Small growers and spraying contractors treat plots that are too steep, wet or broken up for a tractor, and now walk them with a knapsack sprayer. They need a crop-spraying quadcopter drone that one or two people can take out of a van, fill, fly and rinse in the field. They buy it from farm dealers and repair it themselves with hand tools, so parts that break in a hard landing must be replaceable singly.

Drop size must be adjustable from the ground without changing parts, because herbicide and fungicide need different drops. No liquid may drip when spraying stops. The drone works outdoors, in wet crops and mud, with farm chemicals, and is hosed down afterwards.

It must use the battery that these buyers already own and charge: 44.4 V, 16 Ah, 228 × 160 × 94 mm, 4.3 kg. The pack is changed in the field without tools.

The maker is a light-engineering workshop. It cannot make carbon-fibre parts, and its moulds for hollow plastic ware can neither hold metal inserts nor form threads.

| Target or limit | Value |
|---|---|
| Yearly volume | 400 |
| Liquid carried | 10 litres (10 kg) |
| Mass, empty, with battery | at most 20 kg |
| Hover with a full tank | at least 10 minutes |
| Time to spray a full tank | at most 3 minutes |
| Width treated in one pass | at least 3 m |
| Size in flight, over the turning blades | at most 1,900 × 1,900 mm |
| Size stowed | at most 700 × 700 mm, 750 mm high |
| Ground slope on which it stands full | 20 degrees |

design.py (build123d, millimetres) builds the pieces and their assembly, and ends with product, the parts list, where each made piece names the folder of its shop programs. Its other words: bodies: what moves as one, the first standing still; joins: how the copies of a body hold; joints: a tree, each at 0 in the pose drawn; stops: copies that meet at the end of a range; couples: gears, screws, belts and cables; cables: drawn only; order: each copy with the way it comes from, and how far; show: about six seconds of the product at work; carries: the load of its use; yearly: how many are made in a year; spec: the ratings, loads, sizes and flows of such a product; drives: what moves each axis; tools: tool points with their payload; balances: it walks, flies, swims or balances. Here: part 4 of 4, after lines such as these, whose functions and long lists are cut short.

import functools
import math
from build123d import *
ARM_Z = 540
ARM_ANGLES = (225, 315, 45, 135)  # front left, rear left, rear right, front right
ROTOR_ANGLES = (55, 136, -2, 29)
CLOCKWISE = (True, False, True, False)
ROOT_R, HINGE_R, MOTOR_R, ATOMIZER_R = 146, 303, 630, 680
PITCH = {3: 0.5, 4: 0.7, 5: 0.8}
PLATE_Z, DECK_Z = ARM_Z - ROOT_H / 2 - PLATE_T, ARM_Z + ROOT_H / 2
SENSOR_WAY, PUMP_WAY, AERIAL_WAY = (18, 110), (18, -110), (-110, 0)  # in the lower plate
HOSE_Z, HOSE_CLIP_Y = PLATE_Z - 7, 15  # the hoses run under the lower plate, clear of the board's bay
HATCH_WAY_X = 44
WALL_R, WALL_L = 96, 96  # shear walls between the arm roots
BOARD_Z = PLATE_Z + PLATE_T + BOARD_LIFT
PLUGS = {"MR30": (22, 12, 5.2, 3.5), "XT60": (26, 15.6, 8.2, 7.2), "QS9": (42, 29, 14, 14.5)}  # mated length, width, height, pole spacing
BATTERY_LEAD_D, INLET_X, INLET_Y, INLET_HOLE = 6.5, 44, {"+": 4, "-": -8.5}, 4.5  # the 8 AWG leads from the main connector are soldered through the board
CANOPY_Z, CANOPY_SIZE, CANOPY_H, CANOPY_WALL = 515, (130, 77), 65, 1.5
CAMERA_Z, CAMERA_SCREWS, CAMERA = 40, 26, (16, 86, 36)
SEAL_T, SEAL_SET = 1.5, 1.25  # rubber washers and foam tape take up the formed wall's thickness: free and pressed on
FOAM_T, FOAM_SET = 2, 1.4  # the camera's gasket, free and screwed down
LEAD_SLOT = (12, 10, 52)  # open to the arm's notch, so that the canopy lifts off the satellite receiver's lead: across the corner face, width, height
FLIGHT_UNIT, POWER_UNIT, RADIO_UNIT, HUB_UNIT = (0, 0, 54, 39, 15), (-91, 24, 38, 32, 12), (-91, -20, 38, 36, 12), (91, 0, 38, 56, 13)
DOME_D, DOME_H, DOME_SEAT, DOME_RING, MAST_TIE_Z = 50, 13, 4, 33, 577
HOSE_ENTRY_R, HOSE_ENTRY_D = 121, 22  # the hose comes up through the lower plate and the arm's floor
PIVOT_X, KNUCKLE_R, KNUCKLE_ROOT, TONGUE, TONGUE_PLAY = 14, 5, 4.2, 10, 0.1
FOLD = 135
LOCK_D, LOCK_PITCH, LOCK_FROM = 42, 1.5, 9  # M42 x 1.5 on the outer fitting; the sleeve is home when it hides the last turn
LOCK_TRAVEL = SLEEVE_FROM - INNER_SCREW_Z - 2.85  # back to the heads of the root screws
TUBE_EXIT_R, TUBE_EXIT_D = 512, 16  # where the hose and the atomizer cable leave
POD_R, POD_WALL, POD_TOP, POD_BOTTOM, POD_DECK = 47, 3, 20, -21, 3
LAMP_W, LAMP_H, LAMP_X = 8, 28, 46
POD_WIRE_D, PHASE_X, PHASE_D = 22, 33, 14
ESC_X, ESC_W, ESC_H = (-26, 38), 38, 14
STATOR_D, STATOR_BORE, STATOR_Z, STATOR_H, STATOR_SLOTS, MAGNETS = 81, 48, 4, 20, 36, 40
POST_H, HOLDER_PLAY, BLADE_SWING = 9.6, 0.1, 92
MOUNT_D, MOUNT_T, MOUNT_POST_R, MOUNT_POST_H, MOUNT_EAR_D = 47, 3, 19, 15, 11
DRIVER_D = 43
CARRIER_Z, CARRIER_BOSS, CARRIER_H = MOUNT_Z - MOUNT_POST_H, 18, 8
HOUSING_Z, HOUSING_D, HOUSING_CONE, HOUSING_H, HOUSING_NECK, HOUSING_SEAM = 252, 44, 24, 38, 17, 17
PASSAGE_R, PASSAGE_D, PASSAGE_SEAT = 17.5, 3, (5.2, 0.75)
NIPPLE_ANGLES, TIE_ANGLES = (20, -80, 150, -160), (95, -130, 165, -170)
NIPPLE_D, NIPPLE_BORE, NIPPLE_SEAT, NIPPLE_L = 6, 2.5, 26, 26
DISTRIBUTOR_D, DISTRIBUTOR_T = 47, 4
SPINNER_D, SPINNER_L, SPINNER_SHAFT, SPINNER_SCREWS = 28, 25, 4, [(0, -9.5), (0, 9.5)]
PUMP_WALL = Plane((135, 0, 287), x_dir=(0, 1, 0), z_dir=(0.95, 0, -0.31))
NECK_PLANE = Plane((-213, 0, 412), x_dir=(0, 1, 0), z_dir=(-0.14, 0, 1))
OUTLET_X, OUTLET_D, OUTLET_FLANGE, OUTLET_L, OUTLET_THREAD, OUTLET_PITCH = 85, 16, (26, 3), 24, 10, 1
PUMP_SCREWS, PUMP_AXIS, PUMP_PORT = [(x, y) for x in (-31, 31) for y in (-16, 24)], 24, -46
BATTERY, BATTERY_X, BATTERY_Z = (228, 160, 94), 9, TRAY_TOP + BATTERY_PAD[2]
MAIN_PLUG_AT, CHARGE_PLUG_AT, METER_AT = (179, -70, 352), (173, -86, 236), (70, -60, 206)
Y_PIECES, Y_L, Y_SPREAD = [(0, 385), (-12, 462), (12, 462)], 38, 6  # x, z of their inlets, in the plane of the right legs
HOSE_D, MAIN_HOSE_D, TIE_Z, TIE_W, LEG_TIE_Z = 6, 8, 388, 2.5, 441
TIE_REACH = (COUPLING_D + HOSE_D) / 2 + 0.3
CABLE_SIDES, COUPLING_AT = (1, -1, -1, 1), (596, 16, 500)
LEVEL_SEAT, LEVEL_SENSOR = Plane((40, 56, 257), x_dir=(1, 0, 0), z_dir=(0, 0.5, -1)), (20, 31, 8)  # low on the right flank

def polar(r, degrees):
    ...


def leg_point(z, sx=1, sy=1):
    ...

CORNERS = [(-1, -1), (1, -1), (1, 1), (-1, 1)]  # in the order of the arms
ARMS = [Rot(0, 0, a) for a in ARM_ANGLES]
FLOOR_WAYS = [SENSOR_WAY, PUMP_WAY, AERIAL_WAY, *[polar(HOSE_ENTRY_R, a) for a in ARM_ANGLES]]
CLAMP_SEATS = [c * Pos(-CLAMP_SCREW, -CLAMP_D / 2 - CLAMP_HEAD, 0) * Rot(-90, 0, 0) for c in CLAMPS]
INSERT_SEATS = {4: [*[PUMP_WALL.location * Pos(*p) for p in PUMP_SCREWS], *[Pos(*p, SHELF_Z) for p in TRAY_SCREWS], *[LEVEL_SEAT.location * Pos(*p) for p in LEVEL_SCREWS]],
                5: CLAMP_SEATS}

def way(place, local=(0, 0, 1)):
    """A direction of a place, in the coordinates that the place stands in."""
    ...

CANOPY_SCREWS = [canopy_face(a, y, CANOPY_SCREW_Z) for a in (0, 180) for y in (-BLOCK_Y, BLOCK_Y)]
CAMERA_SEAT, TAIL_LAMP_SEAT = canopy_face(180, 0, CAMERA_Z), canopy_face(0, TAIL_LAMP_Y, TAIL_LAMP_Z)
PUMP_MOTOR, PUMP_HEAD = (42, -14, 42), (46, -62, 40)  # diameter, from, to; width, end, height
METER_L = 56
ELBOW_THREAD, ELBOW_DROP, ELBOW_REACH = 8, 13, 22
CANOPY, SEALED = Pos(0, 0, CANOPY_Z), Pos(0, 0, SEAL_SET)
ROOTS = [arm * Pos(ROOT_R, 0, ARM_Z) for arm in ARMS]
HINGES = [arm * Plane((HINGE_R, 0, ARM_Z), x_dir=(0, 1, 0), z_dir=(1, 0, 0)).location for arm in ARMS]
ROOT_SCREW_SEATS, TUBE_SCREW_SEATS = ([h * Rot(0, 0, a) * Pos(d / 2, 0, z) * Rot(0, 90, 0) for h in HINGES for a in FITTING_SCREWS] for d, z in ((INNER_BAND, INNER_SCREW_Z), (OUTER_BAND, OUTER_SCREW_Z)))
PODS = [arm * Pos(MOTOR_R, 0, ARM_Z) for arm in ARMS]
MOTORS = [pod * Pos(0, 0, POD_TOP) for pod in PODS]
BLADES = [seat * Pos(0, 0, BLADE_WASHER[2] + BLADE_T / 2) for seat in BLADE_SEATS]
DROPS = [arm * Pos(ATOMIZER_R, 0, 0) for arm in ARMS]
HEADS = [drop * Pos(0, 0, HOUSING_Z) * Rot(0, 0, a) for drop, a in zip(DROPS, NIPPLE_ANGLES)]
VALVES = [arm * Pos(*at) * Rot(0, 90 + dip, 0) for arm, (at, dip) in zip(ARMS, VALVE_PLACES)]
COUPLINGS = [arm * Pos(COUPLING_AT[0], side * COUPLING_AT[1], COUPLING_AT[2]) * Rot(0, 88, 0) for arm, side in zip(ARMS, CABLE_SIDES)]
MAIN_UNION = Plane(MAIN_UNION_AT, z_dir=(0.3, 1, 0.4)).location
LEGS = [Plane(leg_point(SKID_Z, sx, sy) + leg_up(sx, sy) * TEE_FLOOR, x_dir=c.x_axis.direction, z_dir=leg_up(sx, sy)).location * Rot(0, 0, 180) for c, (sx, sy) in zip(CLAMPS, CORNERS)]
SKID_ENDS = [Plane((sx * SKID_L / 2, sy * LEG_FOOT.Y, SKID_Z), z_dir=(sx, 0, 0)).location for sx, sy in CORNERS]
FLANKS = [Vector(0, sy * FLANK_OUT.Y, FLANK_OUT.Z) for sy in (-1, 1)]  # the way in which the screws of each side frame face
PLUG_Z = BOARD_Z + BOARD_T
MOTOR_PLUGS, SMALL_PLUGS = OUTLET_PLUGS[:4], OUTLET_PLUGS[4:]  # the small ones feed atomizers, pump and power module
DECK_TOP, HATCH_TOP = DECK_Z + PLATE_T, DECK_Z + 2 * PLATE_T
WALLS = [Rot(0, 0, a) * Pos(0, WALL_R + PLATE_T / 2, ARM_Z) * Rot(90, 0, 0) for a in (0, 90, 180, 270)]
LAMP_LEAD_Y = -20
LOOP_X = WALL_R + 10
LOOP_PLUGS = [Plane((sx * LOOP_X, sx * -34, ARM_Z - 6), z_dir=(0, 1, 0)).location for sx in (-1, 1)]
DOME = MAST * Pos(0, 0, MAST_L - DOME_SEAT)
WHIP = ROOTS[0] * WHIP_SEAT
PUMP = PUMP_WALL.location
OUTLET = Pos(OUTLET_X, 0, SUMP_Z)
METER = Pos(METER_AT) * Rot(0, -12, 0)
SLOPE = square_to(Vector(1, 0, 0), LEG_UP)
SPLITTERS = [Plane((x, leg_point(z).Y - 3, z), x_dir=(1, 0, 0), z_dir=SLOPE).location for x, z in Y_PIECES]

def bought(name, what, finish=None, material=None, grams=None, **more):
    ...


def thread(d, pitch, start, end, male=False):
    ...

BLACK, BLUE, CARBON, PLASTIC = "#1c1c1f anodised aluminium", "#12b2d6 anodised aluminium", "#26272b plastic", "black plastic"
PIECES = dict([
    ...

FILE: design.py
    bought("Level sensor", "capacitive liquid level sensor, 5 V", PLASTIC, "potted board", 9),
    bought("Flow meter", "turbine flow meter 0.3 to 6 l/min, Hall sensor, 8 mm tube", "white plastic", "acetal", 30),
    bought("Battery", "lithium polymer battery 12S, 44.4 V 16 Ah, with protection board and thermistor", "#222226 plastic", "lithium polymer cells", 4300),
    bought("Battery belt", "hook-and-loop strap 22 x 650", "#17171a fabric", "nylon webbing", 15, flexible=True),
    bought("Keeper band", "hook-and-loop strap 16 x 700", "#34343c fabric", "nylon webbing", 12, flexible=True),
    bought("Motor connector", "XT60 board connector with plug, 60 A", "#e8b020 plastic", "PA6", 8), bought("Small connector", "MR30 board connector with plug, 3 pins, 15 A", "#e8b020 plastic", "PA6", 3),
    bought("Main connector", "QS9 anti-spark connector pair, 9 mm contacts, 160 A, 250 A for 30 s", "#e8b020 plastic", "PA6", 42),
    bought("Charging connector", "QS9 connector with cap, 160 A", "#e8b020 plastic", "PA6", 22),
    bought("Connector boot", "QS9 wire boot", "black rubber", "PVC", 3),
    bought("Flight controller", "flight controller with gyroscopes, accelerometers and barometer, 5 V 3 W", "#3a3c42 plastic", "aluminium case", 60),
    bought("Power module", "power module, 50 V to 5 V and 12 V, 40 W, with voltage sensor", PLASTIC, "ABS case", 35),
    bought("Radio receiver", "radio receiver and video link 2.4 GHz, 12 V 3 W", PLASTIC, "ABS case", 35), bought("Bus hub", "CAN bus hub with pulse outputs, 12 V 1 W", PLASTIC, "ABS case", 40),
    bought("Satellite receiver", "satellite receiver with compass, 5 V", "white plastic", "ASA case", 30), bought("Aerial", "whip aerial 2.4 GHz", PLASTIC, "TPE", 5),
    bought("Camera", "camera with two LED lamps, 12 V 4 W", "#2c2d33 plastic", "ABS case", 55, threads=[thread(3, PITCH[3], (0, y, 0), (0, y, 9)) for y in (-CAMERA_SCREWS, CAMERA_SCREWS)]),
    bought("Status lamp", "LED status lamp 5 V", "#b9b4bc plastic", "PC", 6),
])


def of(name, i, each=1):
    """The copies of a piece that belong to arm or corner i."""
    return [f"{name}-{i * each + k + 1}" for k in range(each)]


def one(name, i=0):
    return f"{name}-{i + 1}"


def every(name, count):
    return of(name, 0, count)


def blade_copy(k):
    return one("Clockwise blade" if CLOCKWISE[k // 2] else "Anticlockwise blade", k // 4 * 2 + k % 2)


FOUR = range(4)
TANK_INSERTS = every("Tank insert", len(INSERT_SEATS[4])) + every("Clamp insert", len(INSERT_SEATS[5]))
LAMPS = ["Front lamp-1", "Rear lamp-1", "Rear lamp-2", "Front lamp-2"]
ON_ARM = {"Outer fitting": 1, "Tube screw": 4, "Arm tube": 1, "Tube grommet": 1, "Motor pod": 1, "Pod dowel": 1, "Pod clamp": 1, "Clamp screw": 4, "Pod lid": 1, "Lid screw": 2, "Speed controller": 1,
          "Stator base": 1, "Base screw with thread lock": 4, "Stator": 1, "Stator winding": 1, "Rotor bearing outer ring": 2, "Atomizer mount": 1, "Mount screw": 2, "Mount post": 3, "Post screw": 3,
          "Atomizer driver": 1, "Rod carrier": 1, "Carrier screw": 3, "Drop rod": 2, "Coupling hose": 1, "Coupling tie": 2, "Hose tie": 1, "Atomizer housing": 1, "Inlet nipple": 1,
          "Housing O-ring": 1, "Passage O-ring": 1, "Distributor": 1, "Distributor screw": 5, "Atomizer motor": 1, "Spindle bearing outer ring": 2, "Anti-drip valve": 1, "Cable coupling": 1}
ON_ROTOR = {"Rotor bearing inner ring": 2, "Bearing spacer": 1, "Rotor shaft": 1, "Bell cap": 1, "Magnet ring": 1, "Thrust washer": 1, "Shaft screw with thread lock": 1, "Blade holder": 1,
            "Holder screw with thread lock": 4, "Pivot pin": 2, "Blade washer": 4, "Wave washer": 2, "Blade strap": 1, "Pivot screw with thread lock": 2}
ON_DISC = {"Atomizer rotor": 1, "Spindle bearing inner ring": 2, "Disc flange": 1, "Drive pin": 1, "Spray disc": 1, "Disc washer": 1, "Disc nut": 1}
BODIES = {"frame": ["Lower plate-1"], "pump rotor": ["Pump rotor-1"], **{f"blade {k + 1}": [blade_copy(k)] for k in range(8)}}
for i in FOUR:
    for body, held in (("arm", ON_ARM), ("rotor", ON_ROTOR), ("disc", ON_DISC), ("sleeve", {"Lock sleeve": 1})):
        BODIES[f"{body} {i + 1}"] = [copy for name, each in held.items() for copy in of(name, i, each)] + [LAMPS[i]] * (body == "arm")

JOINS = [*[[nut, "Deck-1", "press"] for nut in every("Hatch nut", 8)], ["Damping pad-1", "Hatch-1", "glue"], ["Flight controller-1", "Damping pad-1", "glue"],
         *[[wall, "Lower plate-1", "glue"] for wall in every("Side wall", 4)], *[[one(unit), "Deck-1", "glue"] for unit in ("Power module", "Radio receiver", "Bus hub")],
         *[[plug, "Distribution board-1", "solder"] for plug in every("Motor connector", 4) + every("Small connector", 6)],
         ["Status lamp-1", "Lamp gasket-1", "glue"], ["Lamp gasket-1", "Canopy-1", "glue"], ["Camera gasket-1", "Camera-1", "glue"],
         ["Mast collar-1", "Inner arm-1", "glue"], ["Mast-1", "Mast collar-1", "glue"], ["Satellite receiver-1", "Mast-1", "glue"],
         ["Aerial-1", "Mast collar-1", "glue"], ["Mast tie-1", "Mast-1", "tie"], ["Hose clip-1", "Lower plate-1", "glue"], *[[insert, "Tank-1", "press"] for insert in TANK_INSERTS],
         ["Tank outlet-1", "Tank-1", "weld"], ["Filler neck-1", "Tank-1", "weld"],  # spin welded
         *[[part, "Filler cap-1", "press"] for part in ("Cap vent-1", "Cap gasket-1")],
         *[[belt, held, "tie"] for belt in every("Battery belt", 2) for held in ("Battery-1", "Battery tray-1")], *[["Keeper band-1", one("Leg", i), "tie"] for i in (1, 2)],
         *[[pad, "Battery tray-1", "glue"] for pad in every("Battery pad", 4)], ["Leg tie-1", "Leg-2", "tie"], ["Connector boot-1", "Main connector-1", "glue"], ["Connector boot-2", "Charging connector-1", "glue"]]
for i in FOUR:
    JOINS += [[one(a, i), one(b, i), how] for a, b, how in (
        ("Inner fitting", "Inner arm", "glue"), ("Hinge pin", "Inner fitting", "press"), ("Arm tube", "Outer fitting", "glue"), ("Pod clamp", "Arm tube", "clamp"),
        ("Speed controller", "Pod lid", "glue"), ("Stator", "Stator base", "glue"), ("Magnet ring", "Bell cap", "glue"), ("Rotor shaft", "Bell cap", "press"),
        ("Drive pin", "Atomizer rotor", "press"), ("Hose tie", "Coupling hose", "tie"),
        ("Pod dowel", "Motor pod", "press"), ("Leg", "Leg socket", "glue"), ("Tank clamp", "Leg", "clamp"))]
    JOINS += [[LAMPS[i], one("Motor pod", i), "glue"], *[[ring_, one("Stator base", i), "press"] for ring_ in of("Rotor bearing outer ring", i, 2)],
              *[[rod_, one("Coupling hose", i), "press"] for rod_ in of("Drop rod", i, 2)], *[[tie, one("Coupling hose", i), "tie"] for tie in of("Coupling tie", i, 2)],
              *[[pin_, one("Blade holder", i), "press"] for pin_ in of("Pivot pin", i, 2)], *[[one(name, i), one("Skid", i // 2), "press"] for name in ("Skid sleeve", "Skid plug")]]

UNLOCKED = -360 * LOCK_TRAVEL / LOCK_PITCH
# Stowed, each blade holder stands across its arm and both blades trail toward the hinge
PARKED = {f"rotor {i + 1}": (ARM_ANGLES[i] + 90 - ROTOR_ANGLES[i]) % 360 * (-1 if CLOCKWISE[i] else 1) for i in FOUR}
TRAILING = {f"blade {k + 1}": -90 if k % 2 else 90 for k in range(8)}
JOINTS, COUPLES, DRIVES, STOPS = [], [], [], []
for i in FOUR:
    n = i + 1
    # The sleeve locks the fold for flight; undone, it leaves the arm to the hand
    COUPLES.append({"follows": f"lock {n}.slide", "drive": f"lock {n}.turn", "ratio": LOCK_PITCH / 360, "between": [one("Lock sleeve", i), one("Outer fitting", i)]})
    JOINTS += [{"name": f"lock {n}", "type": "turn-slide", "on": "frame", "moves": f"sleeve {n}", "at": HINGES[i].position, "axis": way(HINGES[i]),
                "range": {"slide": [-LOCK_TRAVEL, 0], "turn": [UNLOCKED, 0]}, "holds_by": [one("Lock O-ring", i), one("Lock sleeve", i)]},
               {"name": f"fold {n}", "type": "hinge", "on": "frame", "moves": f"arm {n}", "at": (HINGES[i] * Pos(PIVOT_X, 0)).position, "axis": [0, 0, 1], "range": [0, FOLD],
                "holds_by": "hand", "after": {f"lock {n}.turn": UNLOCKED, **PARKED, **TRAILING}},
               {"name": f"rotor {n}", "type": "hinge", "on": f"arm {n}", "moves": f"rotor {n}", "at": MOTORS[i].position, "axis": [0, 0, -1 if CLOCKWISE[i] else 1]},
               {"name": f"disc {n}", "type": "hinge", "on": f"arm {n}", "moves": f"disc {n}", "at": HEADS[i].position, "axis": [0, 0, 1]}]
    DRIVES += [{"joint": f"rotor {n}", "by": [one("Stator", i), one("Magnet ring", i)], "rated": 3, "peak": 5, "speed": 4400 * 6},
               {"joint": f"disc {n}", "by": [one("Atomizer motor", i), one("Atomizer rotor", i)], "rated": 0.03, "peak": 0.06, "speed": 20000 * 6}]
    STOPS += [{"joint": f"lock {n}.slide", "at": at, "between": [one("Lock sleeve", i), other]} for at, other in ((0, one("Inner fitting", i)), (-LOCK_TRAVEL, of("Root screw", i, 4)[0]))]
    STOPS += [{"joint": f"fold {n}", "at": at, "between": [one("Outer fitting", i), one("Inner fitting", i)]} for at in (0, FOLD)]
for k in range(8):
    JOINTS.append({"name": f"blade {k + 1}", "type": "hinge", "on": f"rotor {k // 2 + 1}", "moves": f"blade {k + 1}", "at": BLADES[k].position, "axis": [0, 0, 1],
                   "range": [-BLADE_SWING, BLADE_SWING], "holds_by": [one("Blade washer", 2 * k + 1), blade_copy(k)]})
    STOPS += [{"joint": f"blade {k + 1}", "at": at, "between": [blade_copy(k), one("Blade holder", k // 2)]} for at in (-BLADE_SWING, BLADE_SWING)]
JOINTS.append({"name": "pump", "type": "hinge", "on": "frame", "moves": "pump rotor", "at": (PUMP * Pos(0, 0, PUMP_AXIS)).position, "axis": way(PUMP, (0, 1, 0))})
DRIVES.append({"joint": "pump", "by": ["Pump-1", "Pump rotor-1"], "rated": 0.15, "peak": 0.4, "speed": 3500 * 6})


# Order of assembly
def put(copies, come_from=None, travel=30):
    step = {"put": [copies] if isinstance(copies, str) else copies}
    return {**step, "from": list(come_from), "travel": travel} if come_from is not None else step


def group(name, steps, come_from=None, travel=30):
    return [{"group": name, "steps": steps}, put("@" + name, come_from, travel)]


def laid_on(copies, how):
    return [{"put": [copy], "in_place": how} for copy in copies]


ABOVE, BELOW = (0, 0, 1), (0, 0, -1)


def ladder(side):
    a, b = 2 * side, 2 * side + 1
    along, out = Vector(CORNERS[b][0], 0, 0), FLANKS[side]
    steps = [put(one("Leg", a)), put(one("Rung collar", a), -way(LEGS[a]), 80), put(one("Rung", side), along), put(one("Brace tee", a), along, 120), put(one("Brace tee", b), along),
             put(one("Rung collar", b), along), put(of("Rung screw", side, 2), out, 10), put(one("Leg", b), way(LEGS[b]), 80)]
    for i in (a, b):
        steps += [put(one("Skid tee", i), -way(LEGS[i])), put(one("Tank clamp", i), way(LEGS[i]), 180), put(one("Leg socket", i), way(LEGS[i]), 40), put(of("Leg screw", i, 3), out, 10)]
    steps += [put(one("Skid", side), along, 350), put(of("Skid screw", side, 2), out, 10)]
    return steps + [put(one(name, i), way(SKID_ENDS[i]), travel) for i in (a, b) for name, travel in (("Skid plug", 15), ("Skid sleeve", 120))]


def tank_steps():
    neck, washers = NECK_PLANE.z_dir, every("Wide washer", len(INSERT_SEATS[4]))
    return [put("Tank-1"), *[put(insert, way(seat), 20) for insert, seat in zip(TANK_INSERTS, INSERT_SEATS[4] + INSERT_SEATS[5])],
            put("Tank outlet-1", BELOW, 10), put(["Outlet elbow-1", "Strainer-1"], BELOW, 70), put("Filler neck-1", neck, 10),
            put("Level sensor-1", LEVEL_SEAT.z_dir, 15), put(washers[4:6], LEVEL_SEAT.z_dir, 15), put(every("Sensor screw", 2), LEVEL_SEAT.z_dir, 15),
            put(["Pump-1", "Pump rotor-1"], PUMP_WALL.z_dir), put(washers[:4], PUMP_WALL.z_dir, 15), put(every("Pump screw", 4), PUMP_WALL.z_dir, 15),
            *group("tray", [put("Battery tray-1"), put(of("Battery pad", 0, 2), ABOVE, 10), put(of("Battery pad", 1, 2), BELOW, 10), *laid_on(every("Battery belt", 2), "threaded")], ABOVE),
            put(washers[6:], ABOVE, 15), put(every("Tray screw", 4), ABOVE, 15),
            *group("cap", [put("Filler cap-1"), put("Cap gasket-1", -neck, 20), put("Cap vent-1", neck, 10)], neck, 20)]


def lined(panel, *grommets):
    return [put(panel), *[put(grommet, ABOVE, 10) for grommet in grommets]]


def plate_steps():
    board = [put("Distribution board-1"), put(every("Motor connector", 4) + every("Small connector", 6), ABOVE, 10)]
    grommets = [*every("Oval grommet", 3), "Grip grommet-1"]
    walls = [step for k, wall in enumerate(WALLS) for step in group(f"wall {k + 1}", [put(one("Side wall", k)), put(grommets[k], way(wall), 10)], ABOVE, 50)]
    return [*lined("Lower plate-1", *every("Round grommet", len(FLOOR_WAYS))), put("Hose clip-1", BELOW, 10),
            put(every("Plate spacer", 4) + every("Board standoff", 4) + every("Canopy block", 4), ABOVE, 10),
            put(every("Plate screw", 12) + every("Standoff screw", 4), BELOW, 12), *group("board", board, ABOVE, 50), put(every("Board screw", 4), ABOVE, 10), *walls]


def hinge_steps(i):
    out = way(HINGES[i])
    return [put(one("Inner fitting", i)), put(one("Outer fitting", i), out, 15), put(one("Hinge pin", i), ABOVE), put(one("Lock O-ring", i), -out, 70), put(one("Lock sleeve", i), -out, 100)]


def pod_steps(i):
    lower, upper = zip(of("Rotor bearing outer ring", i, 2), of("Rotor bearing inner ring", i, 2))
    bell = [put(one("Bell cap", i)), put(one("Rotor shaft", i), ABOVE, 40), put(one("Magnet ring", i), BELOW, 10)]
    motor = [put(one("Stator base", i)), put(list(lower), BELOW, 10), put(one("Bearing spacer", i), ABOVE, 25), put(list(upper), ABOVE, 10),
             put([one("Stator", i), one("Stator winding", i)], ABOVE), *group(f"bell {i + 1}", bell, ABOVE), put(one("Thrust washer", i), BELOW, 5), put(one("Shaft screw with thread lock", i), BELOW, 12)]
    return [put(one("Motor pod", i)), put(one("Pod dowel", i), BELOW, 10), *group(f"motor {i + 1}", motor, ABOVE, 15), put(of("Base screw with thread lock", i, 4), BELOW, 50), put(LAMPS[i], BELOW),
            *group(f"lid {i + 1}", [put(one("Pod lid", i)), put(one("Speed controller", i), ABOVE, 10)], BELOW), put(of("Lid screw", i, 2), BELOW, 12)]


def atomizer_steps(i):
    screws, (upper_rod, lower_rod) = of("Distributor screw", i, 5), of("Drop rod", i, 2)
    motor = [one("Atomizer motor", i), one("Atomizer rotor", i), *of("Spindle bearing outer ring", i, 2), *of("Spindle bearing inner ring", i, 2)]
    shell = [put(one("Atomizer housing", i)), put(one("Inlet nipple", i), ABOVE, 12), put([one("Housing O-ring", i), one("Passage O-ring", i)], BELOW, 6)]
    head = [put(one("Distributor", i)), put(motor, ABOVE, 25), put(screws[3:], BELOW, 12), *group(f"shell {i + 1}", shell, ABOVE), put(screws[:3], BELOW, 12),
            put(one("Disc flange", i), BELOW, 20), put(one("Drive pin", i), way(HEADS[i], (1, 0, 0))), put(one("Spray disc", i), BELOW, 15), put(one("Disc washer", i), BELOW, 10), put(one("Disc nut", i), BELOW, 10),
            put(lower_rod, ABOVE, 12), put(one("Coupling hose", i), ABOVE, 40)]
    return [put(one("Atomizer mount", i)), put(of("Mount post", i, 3), BELOW, 10), put(of("Post screw", i, 3), ABOVE, 12), put(one("Atomizer driver", i), BELOW, 20),
            put(one("Rod carrier", i), BELOW, 10), put(of("Carrier screw", i, 3), BELOW, 12), put(upper_rod, BELOW, 12), *group(f"head {i + 1}", head, BELOW, 40),
            *laid_on(of("Coupling tie", i, 2), "tied")]


def arm_steps(i):
    out, across = way(HINGES[i]), way(HINGES[i], (1, 0, 0))
    pins = lambda name: [put(copy, way(seat), 10) for copy, seat in zip(of(name, i, 4), ROOT_SCREW_SEATS[4 * i:])]
    return [*group(f"hinge {i + 1}", hinge_steps(i), out, 50), *pins("Root screw"), put(one("Arm tube", i), out, 40), *pins("Tube screw"), put(one("Tube grommet", i), BELOW, 15),
            *group(f"pod {i + 1}", pod_steps(i), BELOW, 90), put(one("Pod clamp", i), ABOVE, 20), put(of("Clamp screw", i, 4), ABOVE, 25),
            *group(f"atomizer {i + 1}", atomizer_steps(i), BELOW, 10), {"put": of("Mount screw", i, 2), "path": [[0, 0, -40], list(out * -60)]},
            put([one("Anti-drip valve", i), one("Cable coupling", i)], across), *laid_on([one("Hose tie", i)], "tied")]


def propeller_steps(i):
    washers = of("Blade washer", i, 4)
    return [*group(f"holder {i + 1}", [put(one("Blade holder", i)), put(of("Pivot pin", i, 2), BELOW)], ABOVE, 20),
            *[put(copies, ABOVE, 20) for copies in (of("Holder screw with thread lock", i, 4), washers[::2], [blade_copy(2 * i), blade_copy(2 * i + 1)], washers[1::2],
                                                    of("Wave washer", i, 2), one("Blade strap", i), of("Pivot screw with thread lock", i, 2))]]


CANOPY_STEPS = [put("Canopy-1"), *[put(copy, way(CAMERA_SEAT), 10) for copy in ("Camera gasket-1", "Camera-1")], put(every("Camera screw", 2), -way(CAMERA_SEAT), 12),
                *[put(copy, way(TAIL_LAMP_SEAT), 10) for copy in ("Lamp gasket-1", "Status lamp-1")]]
ORDER = [*group("left ladder", ladder(0)), put(every("Brace", 2), (0, 1, 0)), *group("right ladder", ladder(1), (0, 1, 0)), put(every("Brace screw", 4), ABOVE, 10),
         *group("plate", plate_steps(), ABOVE), put(every("Socket bolt", 4), ABOVE, 20), put(every("Inner arm", 4), ABOVE, 50),
         *group("deck", [put("Deck-1"), put(every("Hatch nut", 8), BELOW, 5)], ABOVE),
         put(every("Arm bolt", 8) + every("Leg bolt", 8) + every("Deck screw", 4), ABOVE, 65), put(every("Arm nut", 8) + every("Leg nut", 12), BELOW, 120),
         *group("tank", tank_steps(), (1, 0, 0), 400), *[put(one(name, i), way(CLAMP_SEATS[i]), 35) for i in FOUR for name in ("Clamp washer", "Tank screw")],
         put("Mast collar-1", way(HINGES[0]), 130), *[step for i in FOUR for step in arm_steps(i)],
         *group("hatch", lined("Hatch-1", "Oval grommet-4", "Oval grommet-5"), ABOVE), put(every("Hatch screw", 8), ABOVE, 10),
         put(["Damping pad-1", "Power module-1", "Radio receiver-1", "Bus hub-1"], ABOVE, 10), put("Flight controller-1", ABOVE, 10),
         put(["Flow meter-1", "Main union-1"], BELOW), put(["Main Y piece-1", *every("Y piece", 2)], (0, 1, 0)),
         put("Mast-1", ABOVE, 15), put("Satellite receiver-1", ABOVE, 10), *laid_on(["Mast tie-1"], "tied"), put("Aerial-1", way(WHIP), 15),
         *[{"put": [one("Canopy connector", k)], "path": [[0, sx * 34, 0], [sx * 40, 0, 0]]} for k, sx in enumerate((-1, 1))],
         {"group": "canopy", "steps": CANOPY_STEPS}, {"put": ["@canopy"], "path": [[0, 0, 61], [25, 25, 0], [0, 0, 30]]},  # in under the satellite receiver
         *[put(one(name, k), way(seat), 12) for k, seat in enumerate(CANOPY_SCREWS) for name in ("Canopy washer", "Canopy screw")],
         *[step for i in FOUR for step in propeller_steps(i)],
         put("Battery-1", (1, 0, 0), 250), *laid_on(["Keeper band-1", "Leg tie-1"], "tied"),
         put(["Main connector-1", "Charging connector-1"], (1, 0, 0)), put(every("Connector boot", 2), ABOVE, 10)]


# ---------------------------------------------------------------- cables and hoses
# Rails
#   44.4 V, 16 Ah battery; 81 A in hover, 220 A for seconds: 8 AWG leads, anti-spark main connector (the isolator; 160 A, 250 A for 30 s), soldered into the distribution board
#   12 V 2.5 A and 5 V 2 A from the power module, which hangs on a 5 A fuse of the board: avionics, camera and lamps
# Loads
#   rotor motors, 20 A in hover, 53 A at peak: three phase leads from the 80 A speed controller in each pod; 12 AWG pair from an XT60 of the board; signal lead from the flight controller
#   atomizer motors, 1.4 A: three-core lead down the rods from the driver; supply (5 A fuse) and pulse signal in one cable from an MR30 of the board, through a sealed coupling
#   pump, 1.4 A, driver built in: supply (5 A fuse) and pulse signal in one cable from an MR30 of the board; the bus hub sends the five pulse signals to the board's header
#   pod lamps: from the speed controllers. Flow meter, level sensor, satellite receiver, status lamp, radio and hub: to the flight controller. Camera and aerial: to the radio
#   There are no brakes, encoders or stop button: the radio disarms the motors. The rotor circuits have no fuse, which would drop the aircraft; the controllers limit their current.
# Liquid: strainer, outlet, pump, flow meter, three Y pieces, one hose under the lower plate and through each arm, anti-drip valve, metering orifice, atomizer
#   The valves shut below 0.35 bar, far above the tank's head of 0.015 bar; at 5 l/min in all, the orifices take 1.2 bar
def lead(d, finish, points, start=None, end=None, body=lambda point: "frame"):
    """A cable that runs smoothly through the points; start and end are the ways in which it leaves and enters its plugs."""
    points = [Vector(p) for p in points]
    chords = [b - a for a, b in zip(points, points[1:])]
    ways = [start or chords[0], *[a.normalized() * b.length + b.normalized() * a.length for a, b in zip(chords, chords[1:])], end or chords[-1]]
    return {"d": d, "finish": finish, "through": [[body(p), [round(v, 2) for v in p], [round(v, 3) for v in Vector(w).normalized()]] for p, w in zip(points, ways)]}


def on(place, *points):
    return [(place * Pos(*p)).position for p in points]


RED, WIRE, CLEAR_HOSE = "#b3202a plastic", "black rubber", "clear"
POLE = {size: spacing / 2 for size, (_, _, _, spacing) in PLUGS.items()}
MIDDLE = {size: height / 2 for size, (_, _, height, _) in PLUGS.items()}
# Across the hinge's bore, toward the pin and upward: the thicker the line, the further from the pin, so that each bends at three diameters or more
HOSE_LANE, FEED_LANE, SIGNAL_LANE, POWER_LANES = (-5.2, 0), (1.2, -1), (2.6, 2.3), ((RED, 1, (-1.2, 5.3)), (WIRE, -1, (-1.2, -5.3)))
HINGE_STATIONS, BRAID_D = (200, 255, HINGE_R - 20, HINGE_R + 18), 16  # a braided sleeve holds them in this order over the hinge
# The hose is heat-set to a coil, in which the leads lie. Closed to a radius of 5, it pays out 53 mm, of which the fold takes 45, and it draws them back
COIL_FROM, COIL_PITCH, COIL_ANGLE, COIL_R, COIL_RAMP = HINGE_R + 20, 61, 990, 10.3, 180
HOSE_STUBS = [(1, Y_SPREAD), (2, -Y_SPREAD), (2, Y_SPREAD), (1, -Y_SPREAD)]  # which Y piece, and which of its branches
HOSE_WAYS = [[(sx * x, y, HOSE_Z) for x, y in ([(Y_SPREAD, 98), (Y_SPREAD, 60), (Y_SPREAD, HOSE_CLIP_Y), (19, -19), (45, -45)] if sy < 0 else [(3 * Y_SPREAD, 98), (18, 78), (25.3, 60.7), (43, 53.4), (60.7, 60.7)])]
             for sx, sy in CORNERS]  # under the lower plate
HOSE_RISE = [(HOSE_ENTRY_R + along, 0, z - ARM_Z) for along, z in ((-17, HOSE_Z), (-7.5, HOSE_Z + 2.2), (0, PLATE_Z + 1.5), (14, 534), (38, ARM_Z))]


def coil(lane):
    """The points of a lane as it opens out, winds through the arm tube and closes again."""
    r, start = math.hypot(*lane), math.degrees(math.atan2(lane[1], lane[0]))
    opened = lambda a: math.sin(math.radians(90 * min(a / COIL_RAMP, (COIL_ANGLE - a) / COIL_RAMP, 1)))
    return [(COIL_FROM + COIL_PITCH * a / 360, *polar(r + (COIL_R - r) * opened(a), start - a)) for a in range(90, COIL_ANGLE, 45)]

def arm_cables(i):
    arm, side, out = ARMS[i] * Pos(0, 0, ARM_Z), CABLE_SIDES[i], way(HINGES[i])
    body = lambda point: f"arm {i + 1}" if point.dot(out) > HINGE_R else "frame"
    along = lambda lane, *stations: on(arm, *[(r, *lane) for r in stations])
    past_hinge = lambda lane: [*along(lane, *HINGE_STATIONS), *on(arm, *coil(lane))]
    esc, esc_z = MOTOR_R + ESC_X[0], POD_BOTTOM + ESC_H - 3
    past_coil = lambda lane: along((lane[1], 2 + abs(lane[0])), TUBE_EXIT_R, 570)
    cables = [lead(4.2, colour, [*on(MOTOR_PLUGS[i], (0, pole * POLE["XT60"], MIDDLE["XT60"])), *along((-6.5 + 3 * pole, 7 * pole), 135), *past_hinge(lane), *past_coil(lane),
                                 *on(arm, (esc, pole * 6, esc_z))], out, out, body) for colour, pole, lane in POWER_LANES]
    cables.append(lead(BRAID_D, "#17171a fabric", along((-0.6, 0), HINGE_R - 45, *HINGE_STATIONS[2:]), out, out, body))
    sx, sy = CORNERS[i]
    cables.append(lead(2.5, "white plastic", [(sx * FLIGHT_UNIT[2] / 2, sy * 14, HATCH_TOP + 11), (sx * HATCH_WAY_X, sy * 18, HATCH_TOP), (sx * 49, sy * 30, DECK_Z - 6), (sx * 57, sy * 52, DECK_Z - 9),
                                              *along((6, 6), 150), *past_hinge(SIGNAL_LANE), *past_coil((6, 0)), *on(arm, (esc, 0, esc_z))], (sx, 0, 0), out, body))
    inlet = Vector(*polar(DRIVER_D / 2, 140), CARRIER_Z + MOUNT_POST_H / 2)
    cables.append(lead(4, WIRE, [*on(SMALL_PLUGS[i], (0, 0, MIDDLE["MR30"])), *along((9, -3), 135), *past_hinge(FEED_LANE), *on(arm, (TUBE_EXIT_R - 13, side * 3.5, 0), (TUBE_EXIT_R, side * 3.5, -14), (545, side * 12, -37)),
                                 *on(COUPLINGS[i], (0, 0, -21), (0, 0, 21)), *on(DROPS[i], (inlet.X, side * inlet.Y, inlet.Z))], out, way(DROPS[i], (1, -0.5 * side, 0)), body))
    splitter, branch = HOSE_STUBS[i]
    tie, head = DROPS[i] * Rot(0, 0, TIE_ANGLES[i]), HEADS[i]
    cables.append(lead(HOSE_D, CLEAR_HOSE, [*on(SPLITTERS[splitter], (branch, 0, Y_L - 4)), *HOSE_WAYS[i], *on(arm, *HOSE_RISE), *past_hinge(HOSE_LANE),
                                            *on(arm, (TUBE_EXIT_R - 16, side * -2, -4), (TUBE_EXIT_R, side * -2, -14)), *on(VALVES[i], (0, 0, -60), (0, 0, -20), (0, 0, 20)),
                                            *on(tie, (TIE_REACH, 0, TIE_Z + 6), (TIE_REACH, 0, TIE_Z - 12)), *on(head, (PASSAGE_R, 0, NIPPLE_SEAT + NIPPLE_L + 12), (PASSAGE_R, 0, NIPPLE_SEAT + NIPPLE_L - 6))],
                       SLOPE, BELOW, body))
    cables += [lead(3, colour, on(PODS[i], (PHASE_X, y, POD_BOTTOM + ESC_H), (PHASE_X, y, POD_TOP + STATOR_Z - 2.5)), body=body) for colour, y in ((RED, -3.3), ("yellow plastic", 0), (WIRE, 3.3))]
    cables.append(lead(1.6, WIRE, on(PODS[i], (ESC_X[1], 0, esc_z), (LAMP_X, 0, esc_z)), body=body))
    cables.append(lead(3.5, WIRE, on(DROPS[i], (0, 0, CARRIER_Z), (0, 0, HOUSING_Z + SPINNER_L)), body=body))
    return cables


def beside_leg(z, dx, dy=0):
    """A place beside the rear left leg, down which the leads of the pump and the flow meter are tied."""
    return leg_point(z, 1, -1) + Vector(dx, dy, 0)


BACK, UNIT_Z, UNDER_DECK = BATTERY_X + BATTERY[0] / 2, DECK_TOP + 8, DECK_Z - 6
RADIO_END = RADIO_UNIT[0] + RADIO_UNIT[2] / 2
CABLES = [cable for i in FOUR for cable in arm_cables(i)]
for colour, pole, pad in ((RED, 1, INLET_Y["+"]), (WIRE, -1, INLET_Y["-"])):
    shift = pole * POLE["QS9"]
    x, y, z = MAIN_PLUG_AT
    half, bend = PLUGS["QS9"][0] / 2, 3 * BATTERY_LEAD_D + 1
    CABLES += [lead(BATTERY_LEAD_D, colour, [(BACK, y + 14 + shift, 478), (148, y + 8 + shift * 0.6, 455), (x - 8 + shift, y + 2, 415), (x + shift, y, z + half + 13)], (1, 0, -0.3), BELOW),
               lead(BATTERY_LEAD_D, colour, [(x + shift, y, z - half), (x + 6 + shift, y + 24, z - half - 25), (x + 10 + shift, y + 50, z - half), (x + 2 + shift, y + 58, 420),
                                             (x - 12 + shift * 0.6, shift * 0.6 - 6, 495), (CANOPY_SIZE[0] + 2, pad, PLUG_Z + 3), (WALL_R + 6, pad, ARM_Z), (WALL_R - 4, pad, ARM_Z + 0.5),
                                             (INLET_X + bend, pad, BOARD_Z + bend - 2), (INLET_X + 0.3 * bend, pad, BOARD_Z + 0.7 * bend - 2), (INLET_X, pad, BOARD_Z)], BELOW, BELOW)]
CABLES += [
    lead(9, WIRE, [(BACK, -68, 486), (152, -78, 456), (187, -86, 395), (186, -86, 328), (176, -86, 285), Vector(CHARGE_PLUG_AT) + Vector(0, 0, 12)], (1, 0, -0.5), BELOW),  # charging lead
    lead(4, WIRE, [*on(SMALL_PLUGS[4], (0, 0, MIDDLE["MR30"])), (6, -WALL_R, 538), (16, PUMP_WAY[1], PLATE_Z), beside_leg(480, -22, 0), beside_leg(440, -11), beside_leg(385, -12, -2), beside_leg(345, -13, -4),
                   (56, -165, 328), (82, -135, 289), (120, -92, 272), *on(PUMP, (-50, -42, 20), (-PUMP_HEAD[2] / 2, -24, 20))], (0, -1, 0), way(PUMP, (1, 0, 0))),  # pump
    lead(3, WIRE, [(FLIGHT_UNIT[2] / 2, -5, UNIT_Z + 2), (HATCH_WAY_X - 4, -7, HATCH_TOP - 1), (36, -26, UNDER_DECK), (22, -70, 548), (12, -WALL_R, 541), (20.5, PUMP_WAY[1], PLATE_Z), beside_leg(480, -17, 0), beside_leg(440, -11, -5), beside_leg(385, -17, -3),
                   beside_leg(345, -18, -4), (42, -160, 318), (48, -112, 264), (64, -72, 240), *on(METER, (0, 0, 9))], (1, 0, 0), BELOW),  # flow meter
    lead(2.5, WIRE, [(FLIGHT_UNIT[2] / 2, 8, UNIT_Z + 2), (HATCH_WAY_X, 9, HATCH_TOP - 1), (34, 28, UNDER_DECK), (16, 68, UNDER_DECK), (14, WALL_R, 542), (21, SENSOR_WAY[1] + 1, PLATE_Z), (26, 117, 500), *[leg_point(z) + Vector(dx, dy, 0) for z, dx, dy in ((470, -28, -6), (440, -24, 2), (385, -27, 2), (345, -27, 2))],
                     (34, 164, 316), (40, 112, 276), *on(LEVEL_SEAT.location, (0, -LEVEL_SENSOR[1] / 2, LEVEL_SENSOR[2] / 2))], (1, 0, 0), LEVEL_SEAT.y_dir),  # level sensor
    lead(3.5, WIRE, [*on(SMALL_PLUGS[5], (0, 0, MIDDLE["MR30"])), (-12, 80, 546), (-28, 62, UNDER_DECK), (-38, 24, UNDER_DECK), (-HATCH_WAY_X, 10, HATCH_TOP - 1), (-54, 18, UNIT_Z + 2),
                     (POWER_UNIT[0] + POWER_UNIT[2] / 2, POWER_UNIT[1] + 4, UNIT_Z)], (0, 1, 0), (-1, 0, 0)),
    lead(3, WIRE, [(HUB_UNIT[0] - HUB_UNIT[2] / 2, 0, UNIT_Z + 1), (56, -4, UNIT_Z + 2), (HATCH_WAY_X, -4, HATCH_TOP - 1), (30, -2, UNDER_DECK - 1), (10, 0, UNDER_DECK - 3), (0, 0, PLUG_Z + 7)], (-1, 0, 0), BELOW),  # pulse signals
    *[lead(3, WIRE, [(sx * FLIGHT_UNIT[2] / 2, y, UNIT_Z + 6), (unit[0] - sx * unit[2] / 2, y + sy * 4, UNIT_Z + 1)], (sx, 0, 0), (sx, 0, 0))
      for unit, sx, sy, y in ((HUB_UNIT, 1, 1, 2), (POWER_UNIT, -1, 1, 14), (RADIO_UNIT, -1, -1, -2))],
    lead(2.5, WIRE, [(RADIO_END, -18, UNIT_Z), (-54, -13, UNIT_Z + 1), (-HATCH_WAY_X, -10, HATCH_TOP - 1), (-58, -9, UNDER_DECK), (-84, -14, 545), (-WALL_R, -10, 541),
                     (-LOOP_X, 2, 538), *on(LOOP_PLUGS[0], (0, 0, -12), (0, 0, 12)), (-LOOP_X - 2, 55, 544), (-LOOP_X - 2, 44, UNDER_DECK - 1), (-LOOP_X, 26, UNDER_DECK), (-LOOP_X, -12, UNDER_DECK), (-LOOP_X, -26, UNDER_DECK), (-LOOP_X - 6, -40, UNDER_DECK - 4),
                     (-LOOP_X - 15, -26, UNDER_DECK - 2), (-LOOP_X - 14, -10, UNDER_DECK), *on(CANOPY * CAMERA_SEAT, (0, 0, FOAM_SET))], (1, 0, 0), (-1, 0, 0)),  # camera
    lead(2, WIRE, [(FLIGHT_UNIT[2] / 2, -10, UNIT_Z + 2), (HATCH_WAY_X, -11, HATCH_TOP - 1), (58, -16, UNDER_DECK + 2), (WALL_R - 10, LAMP_LEAD_Y, ARM_Z + 1), (WALL_R + 2, LAMP_LEAD_Y, ARM_Z),
                   *on(LOOP_PLUGS[1], (0, 0, 12), (0, 0, -12)), (LOOP_X + 2, -55, 544), (LOOP_X + 2, -44, UNDER_DECK - 1), (LOOP_X, -26, UNDER_DECK), (LOOP_X, 8, UNDER_DECK), (LOOP_X + 7, 17, UNDER_DECK), (LOOP_X + 15, 8, UNDER_DECK),
                   (LOOP_X + 15, -20, UNDER_DECK), *on(CANOPY * TAIL_LAMP_SEAT, (0, 0, SEAL_SET))], (1, 0, 0), (1, 0, 0)),  # status lamp
    lead(2.5, WIRE, [*on(DOME * Rot(0, 0, 90), (DOME_D / 2, 0, DOME_H / 2), (38, 0, -4), (30, 0, -38), (17, -4, -66)), *on(ROOTS[0], (4, LEAD_SLOT[0], 25.5), (-7, LEAD_SLOT[0], 24.5)),
                     (-58, -76, UNIT_Z + 2), (-24, -44, UNIT_Z + 2), (-15, -FLIGHT_UNIT[3] / 2, UNIT_Z + 2)], way(DOME, (0, 1, 0)), (0, 1, 0)),  # satellite receiver
    lead(1.8, WIRE, [*on(WHIP, (0, 0, 0), (0, 0, -10)), (-110, -56, 508), (-110, -14, 509), (*AERIAL_WAY, PLATE_Z + 1), (-WALL_R, 6, 540), (-56, 4, UNDER_DECK), (-HATCH_WAY_X, 2, HATCH_TOP - 1),
                     (-54, -3, UNIT_Z), (RADIO_END, -10, UNIT_Z - 2)], -way(WHIP), (-1, 0, 0)),  # aerial
    lead(MAIN_HOSE_D, CLEAR_HOSE, [*on(OUTLET * Pos(0, 0, -OUTLET_L - ELBOW_DROP), (0, ELBOW_REACH, 0), (10, 60, 8), (40, 74, 24)), *on(PUMP, (34, PUMP_PORT, PUMP_AXIS))], (0, 1, 0), (0, -1, 0)),
    lead(MAIN_HOSE_D, CLEAR_HOSE, [*on(PUMP, (-34, PUMP_PORT, PUMP_AXIS)), (128, -64, 226), *on(METER, (METER_L / 2, 0, 0))], (0, -1, 0), way(METER, (-1, 0, 0))),
    lead(MAIN_HOSE_D, CLEAR_HOSE, [*on(METER, (-METER_L / 2, 0, 0)), (12, -50, 190), *on(MAIN_UNION, (0, 0, -20), (0, 0, 20)), (10, 110, 258), (0, 178, 332), *on(SPLITTERS[0], (0, 0, 0))], way(METER, (-1, 0, 0)), SLOPE),
    *[lead(HOSE_D, WIRE, [*on(SPLITTERS[0], (side * Y_SPREAD, 0, Y_L - 4)), *on(splitter, (0, 0, 4))], SLOPE, SLOPE) for side, splitter in zip((-1, 1), SPLITTERS[1:])]]

SPINNING = [f"{kind} {i + 1}" for kind in ("rotor", "disc") for i in FOUR] + ["pump"]
product = {
    "name": "Crop-spraying quadcopter drone, 10 litres, with centrifugal atomizers",
    "yearly": 400,
    "pieces": PIECES, "bodies": BODIES, "joins": JOINS, "joints": JOINTS, "couples": COUPLES, "stops": STOPS, "drives": DRIVES, "cables": CABLES, "order": ORDER,
    "balances": True,
    "tools": [{"on": "Tank-1", "at": [0, 0, 335], "payload_kg": 10}],
    "carries": [{"on": ["Tank-1"], "newtons": 100}],
    "show": [{"move": {name: 1440 for name in SPINNING}, "seconds": 3.5, "steady": True},
             {"move": {name: 1800 + angle for name, angle in PARKED.items()}, "seconds": 0.8},
             {"move": {**TRAILING, **{f"lock {i + 1}.turn": UNLOCKED for i in FOUR}}, "seconds": 1.2},
             {"move": {f"fold {i + 1}": FOLD for i in FOUR}, "seconds": 1.5}],
    "spec": {"grams": 16000,  # estimate for a 10 litre sprayer with its battery, empty
             "volts": 44.4, "watts": 3600, "run_hours": 0.17, "use": "outdoor, wet",
             "loads": [{"on": "Motor pod-1", "newtons": 135, "way": ABOVE, "at": MOTORS[0].position}],  # a rotor's full thrust
             "flows": [{"of": "water", "bar": 0.1, "in": [0, 0, 335], "out": on(OUTLET, (0, ELBOW_REACH - 1, -OUTLET_L - ELBOW_DROP))[0], "bore": 2.4},
                       *[{"of": "water", "bar": 1.2, "in": inlet, "out": outlet, "bore": 1.4}
                         for inlet, outlet in (on(head, (PASSAGE_R, 0, NIPPLE_SEAT + NIPPLE_L + 1), (PASSAGE_R, 0, 0.5 - DISTRIBUTOR_T)) for head in HEADS)]]},
}
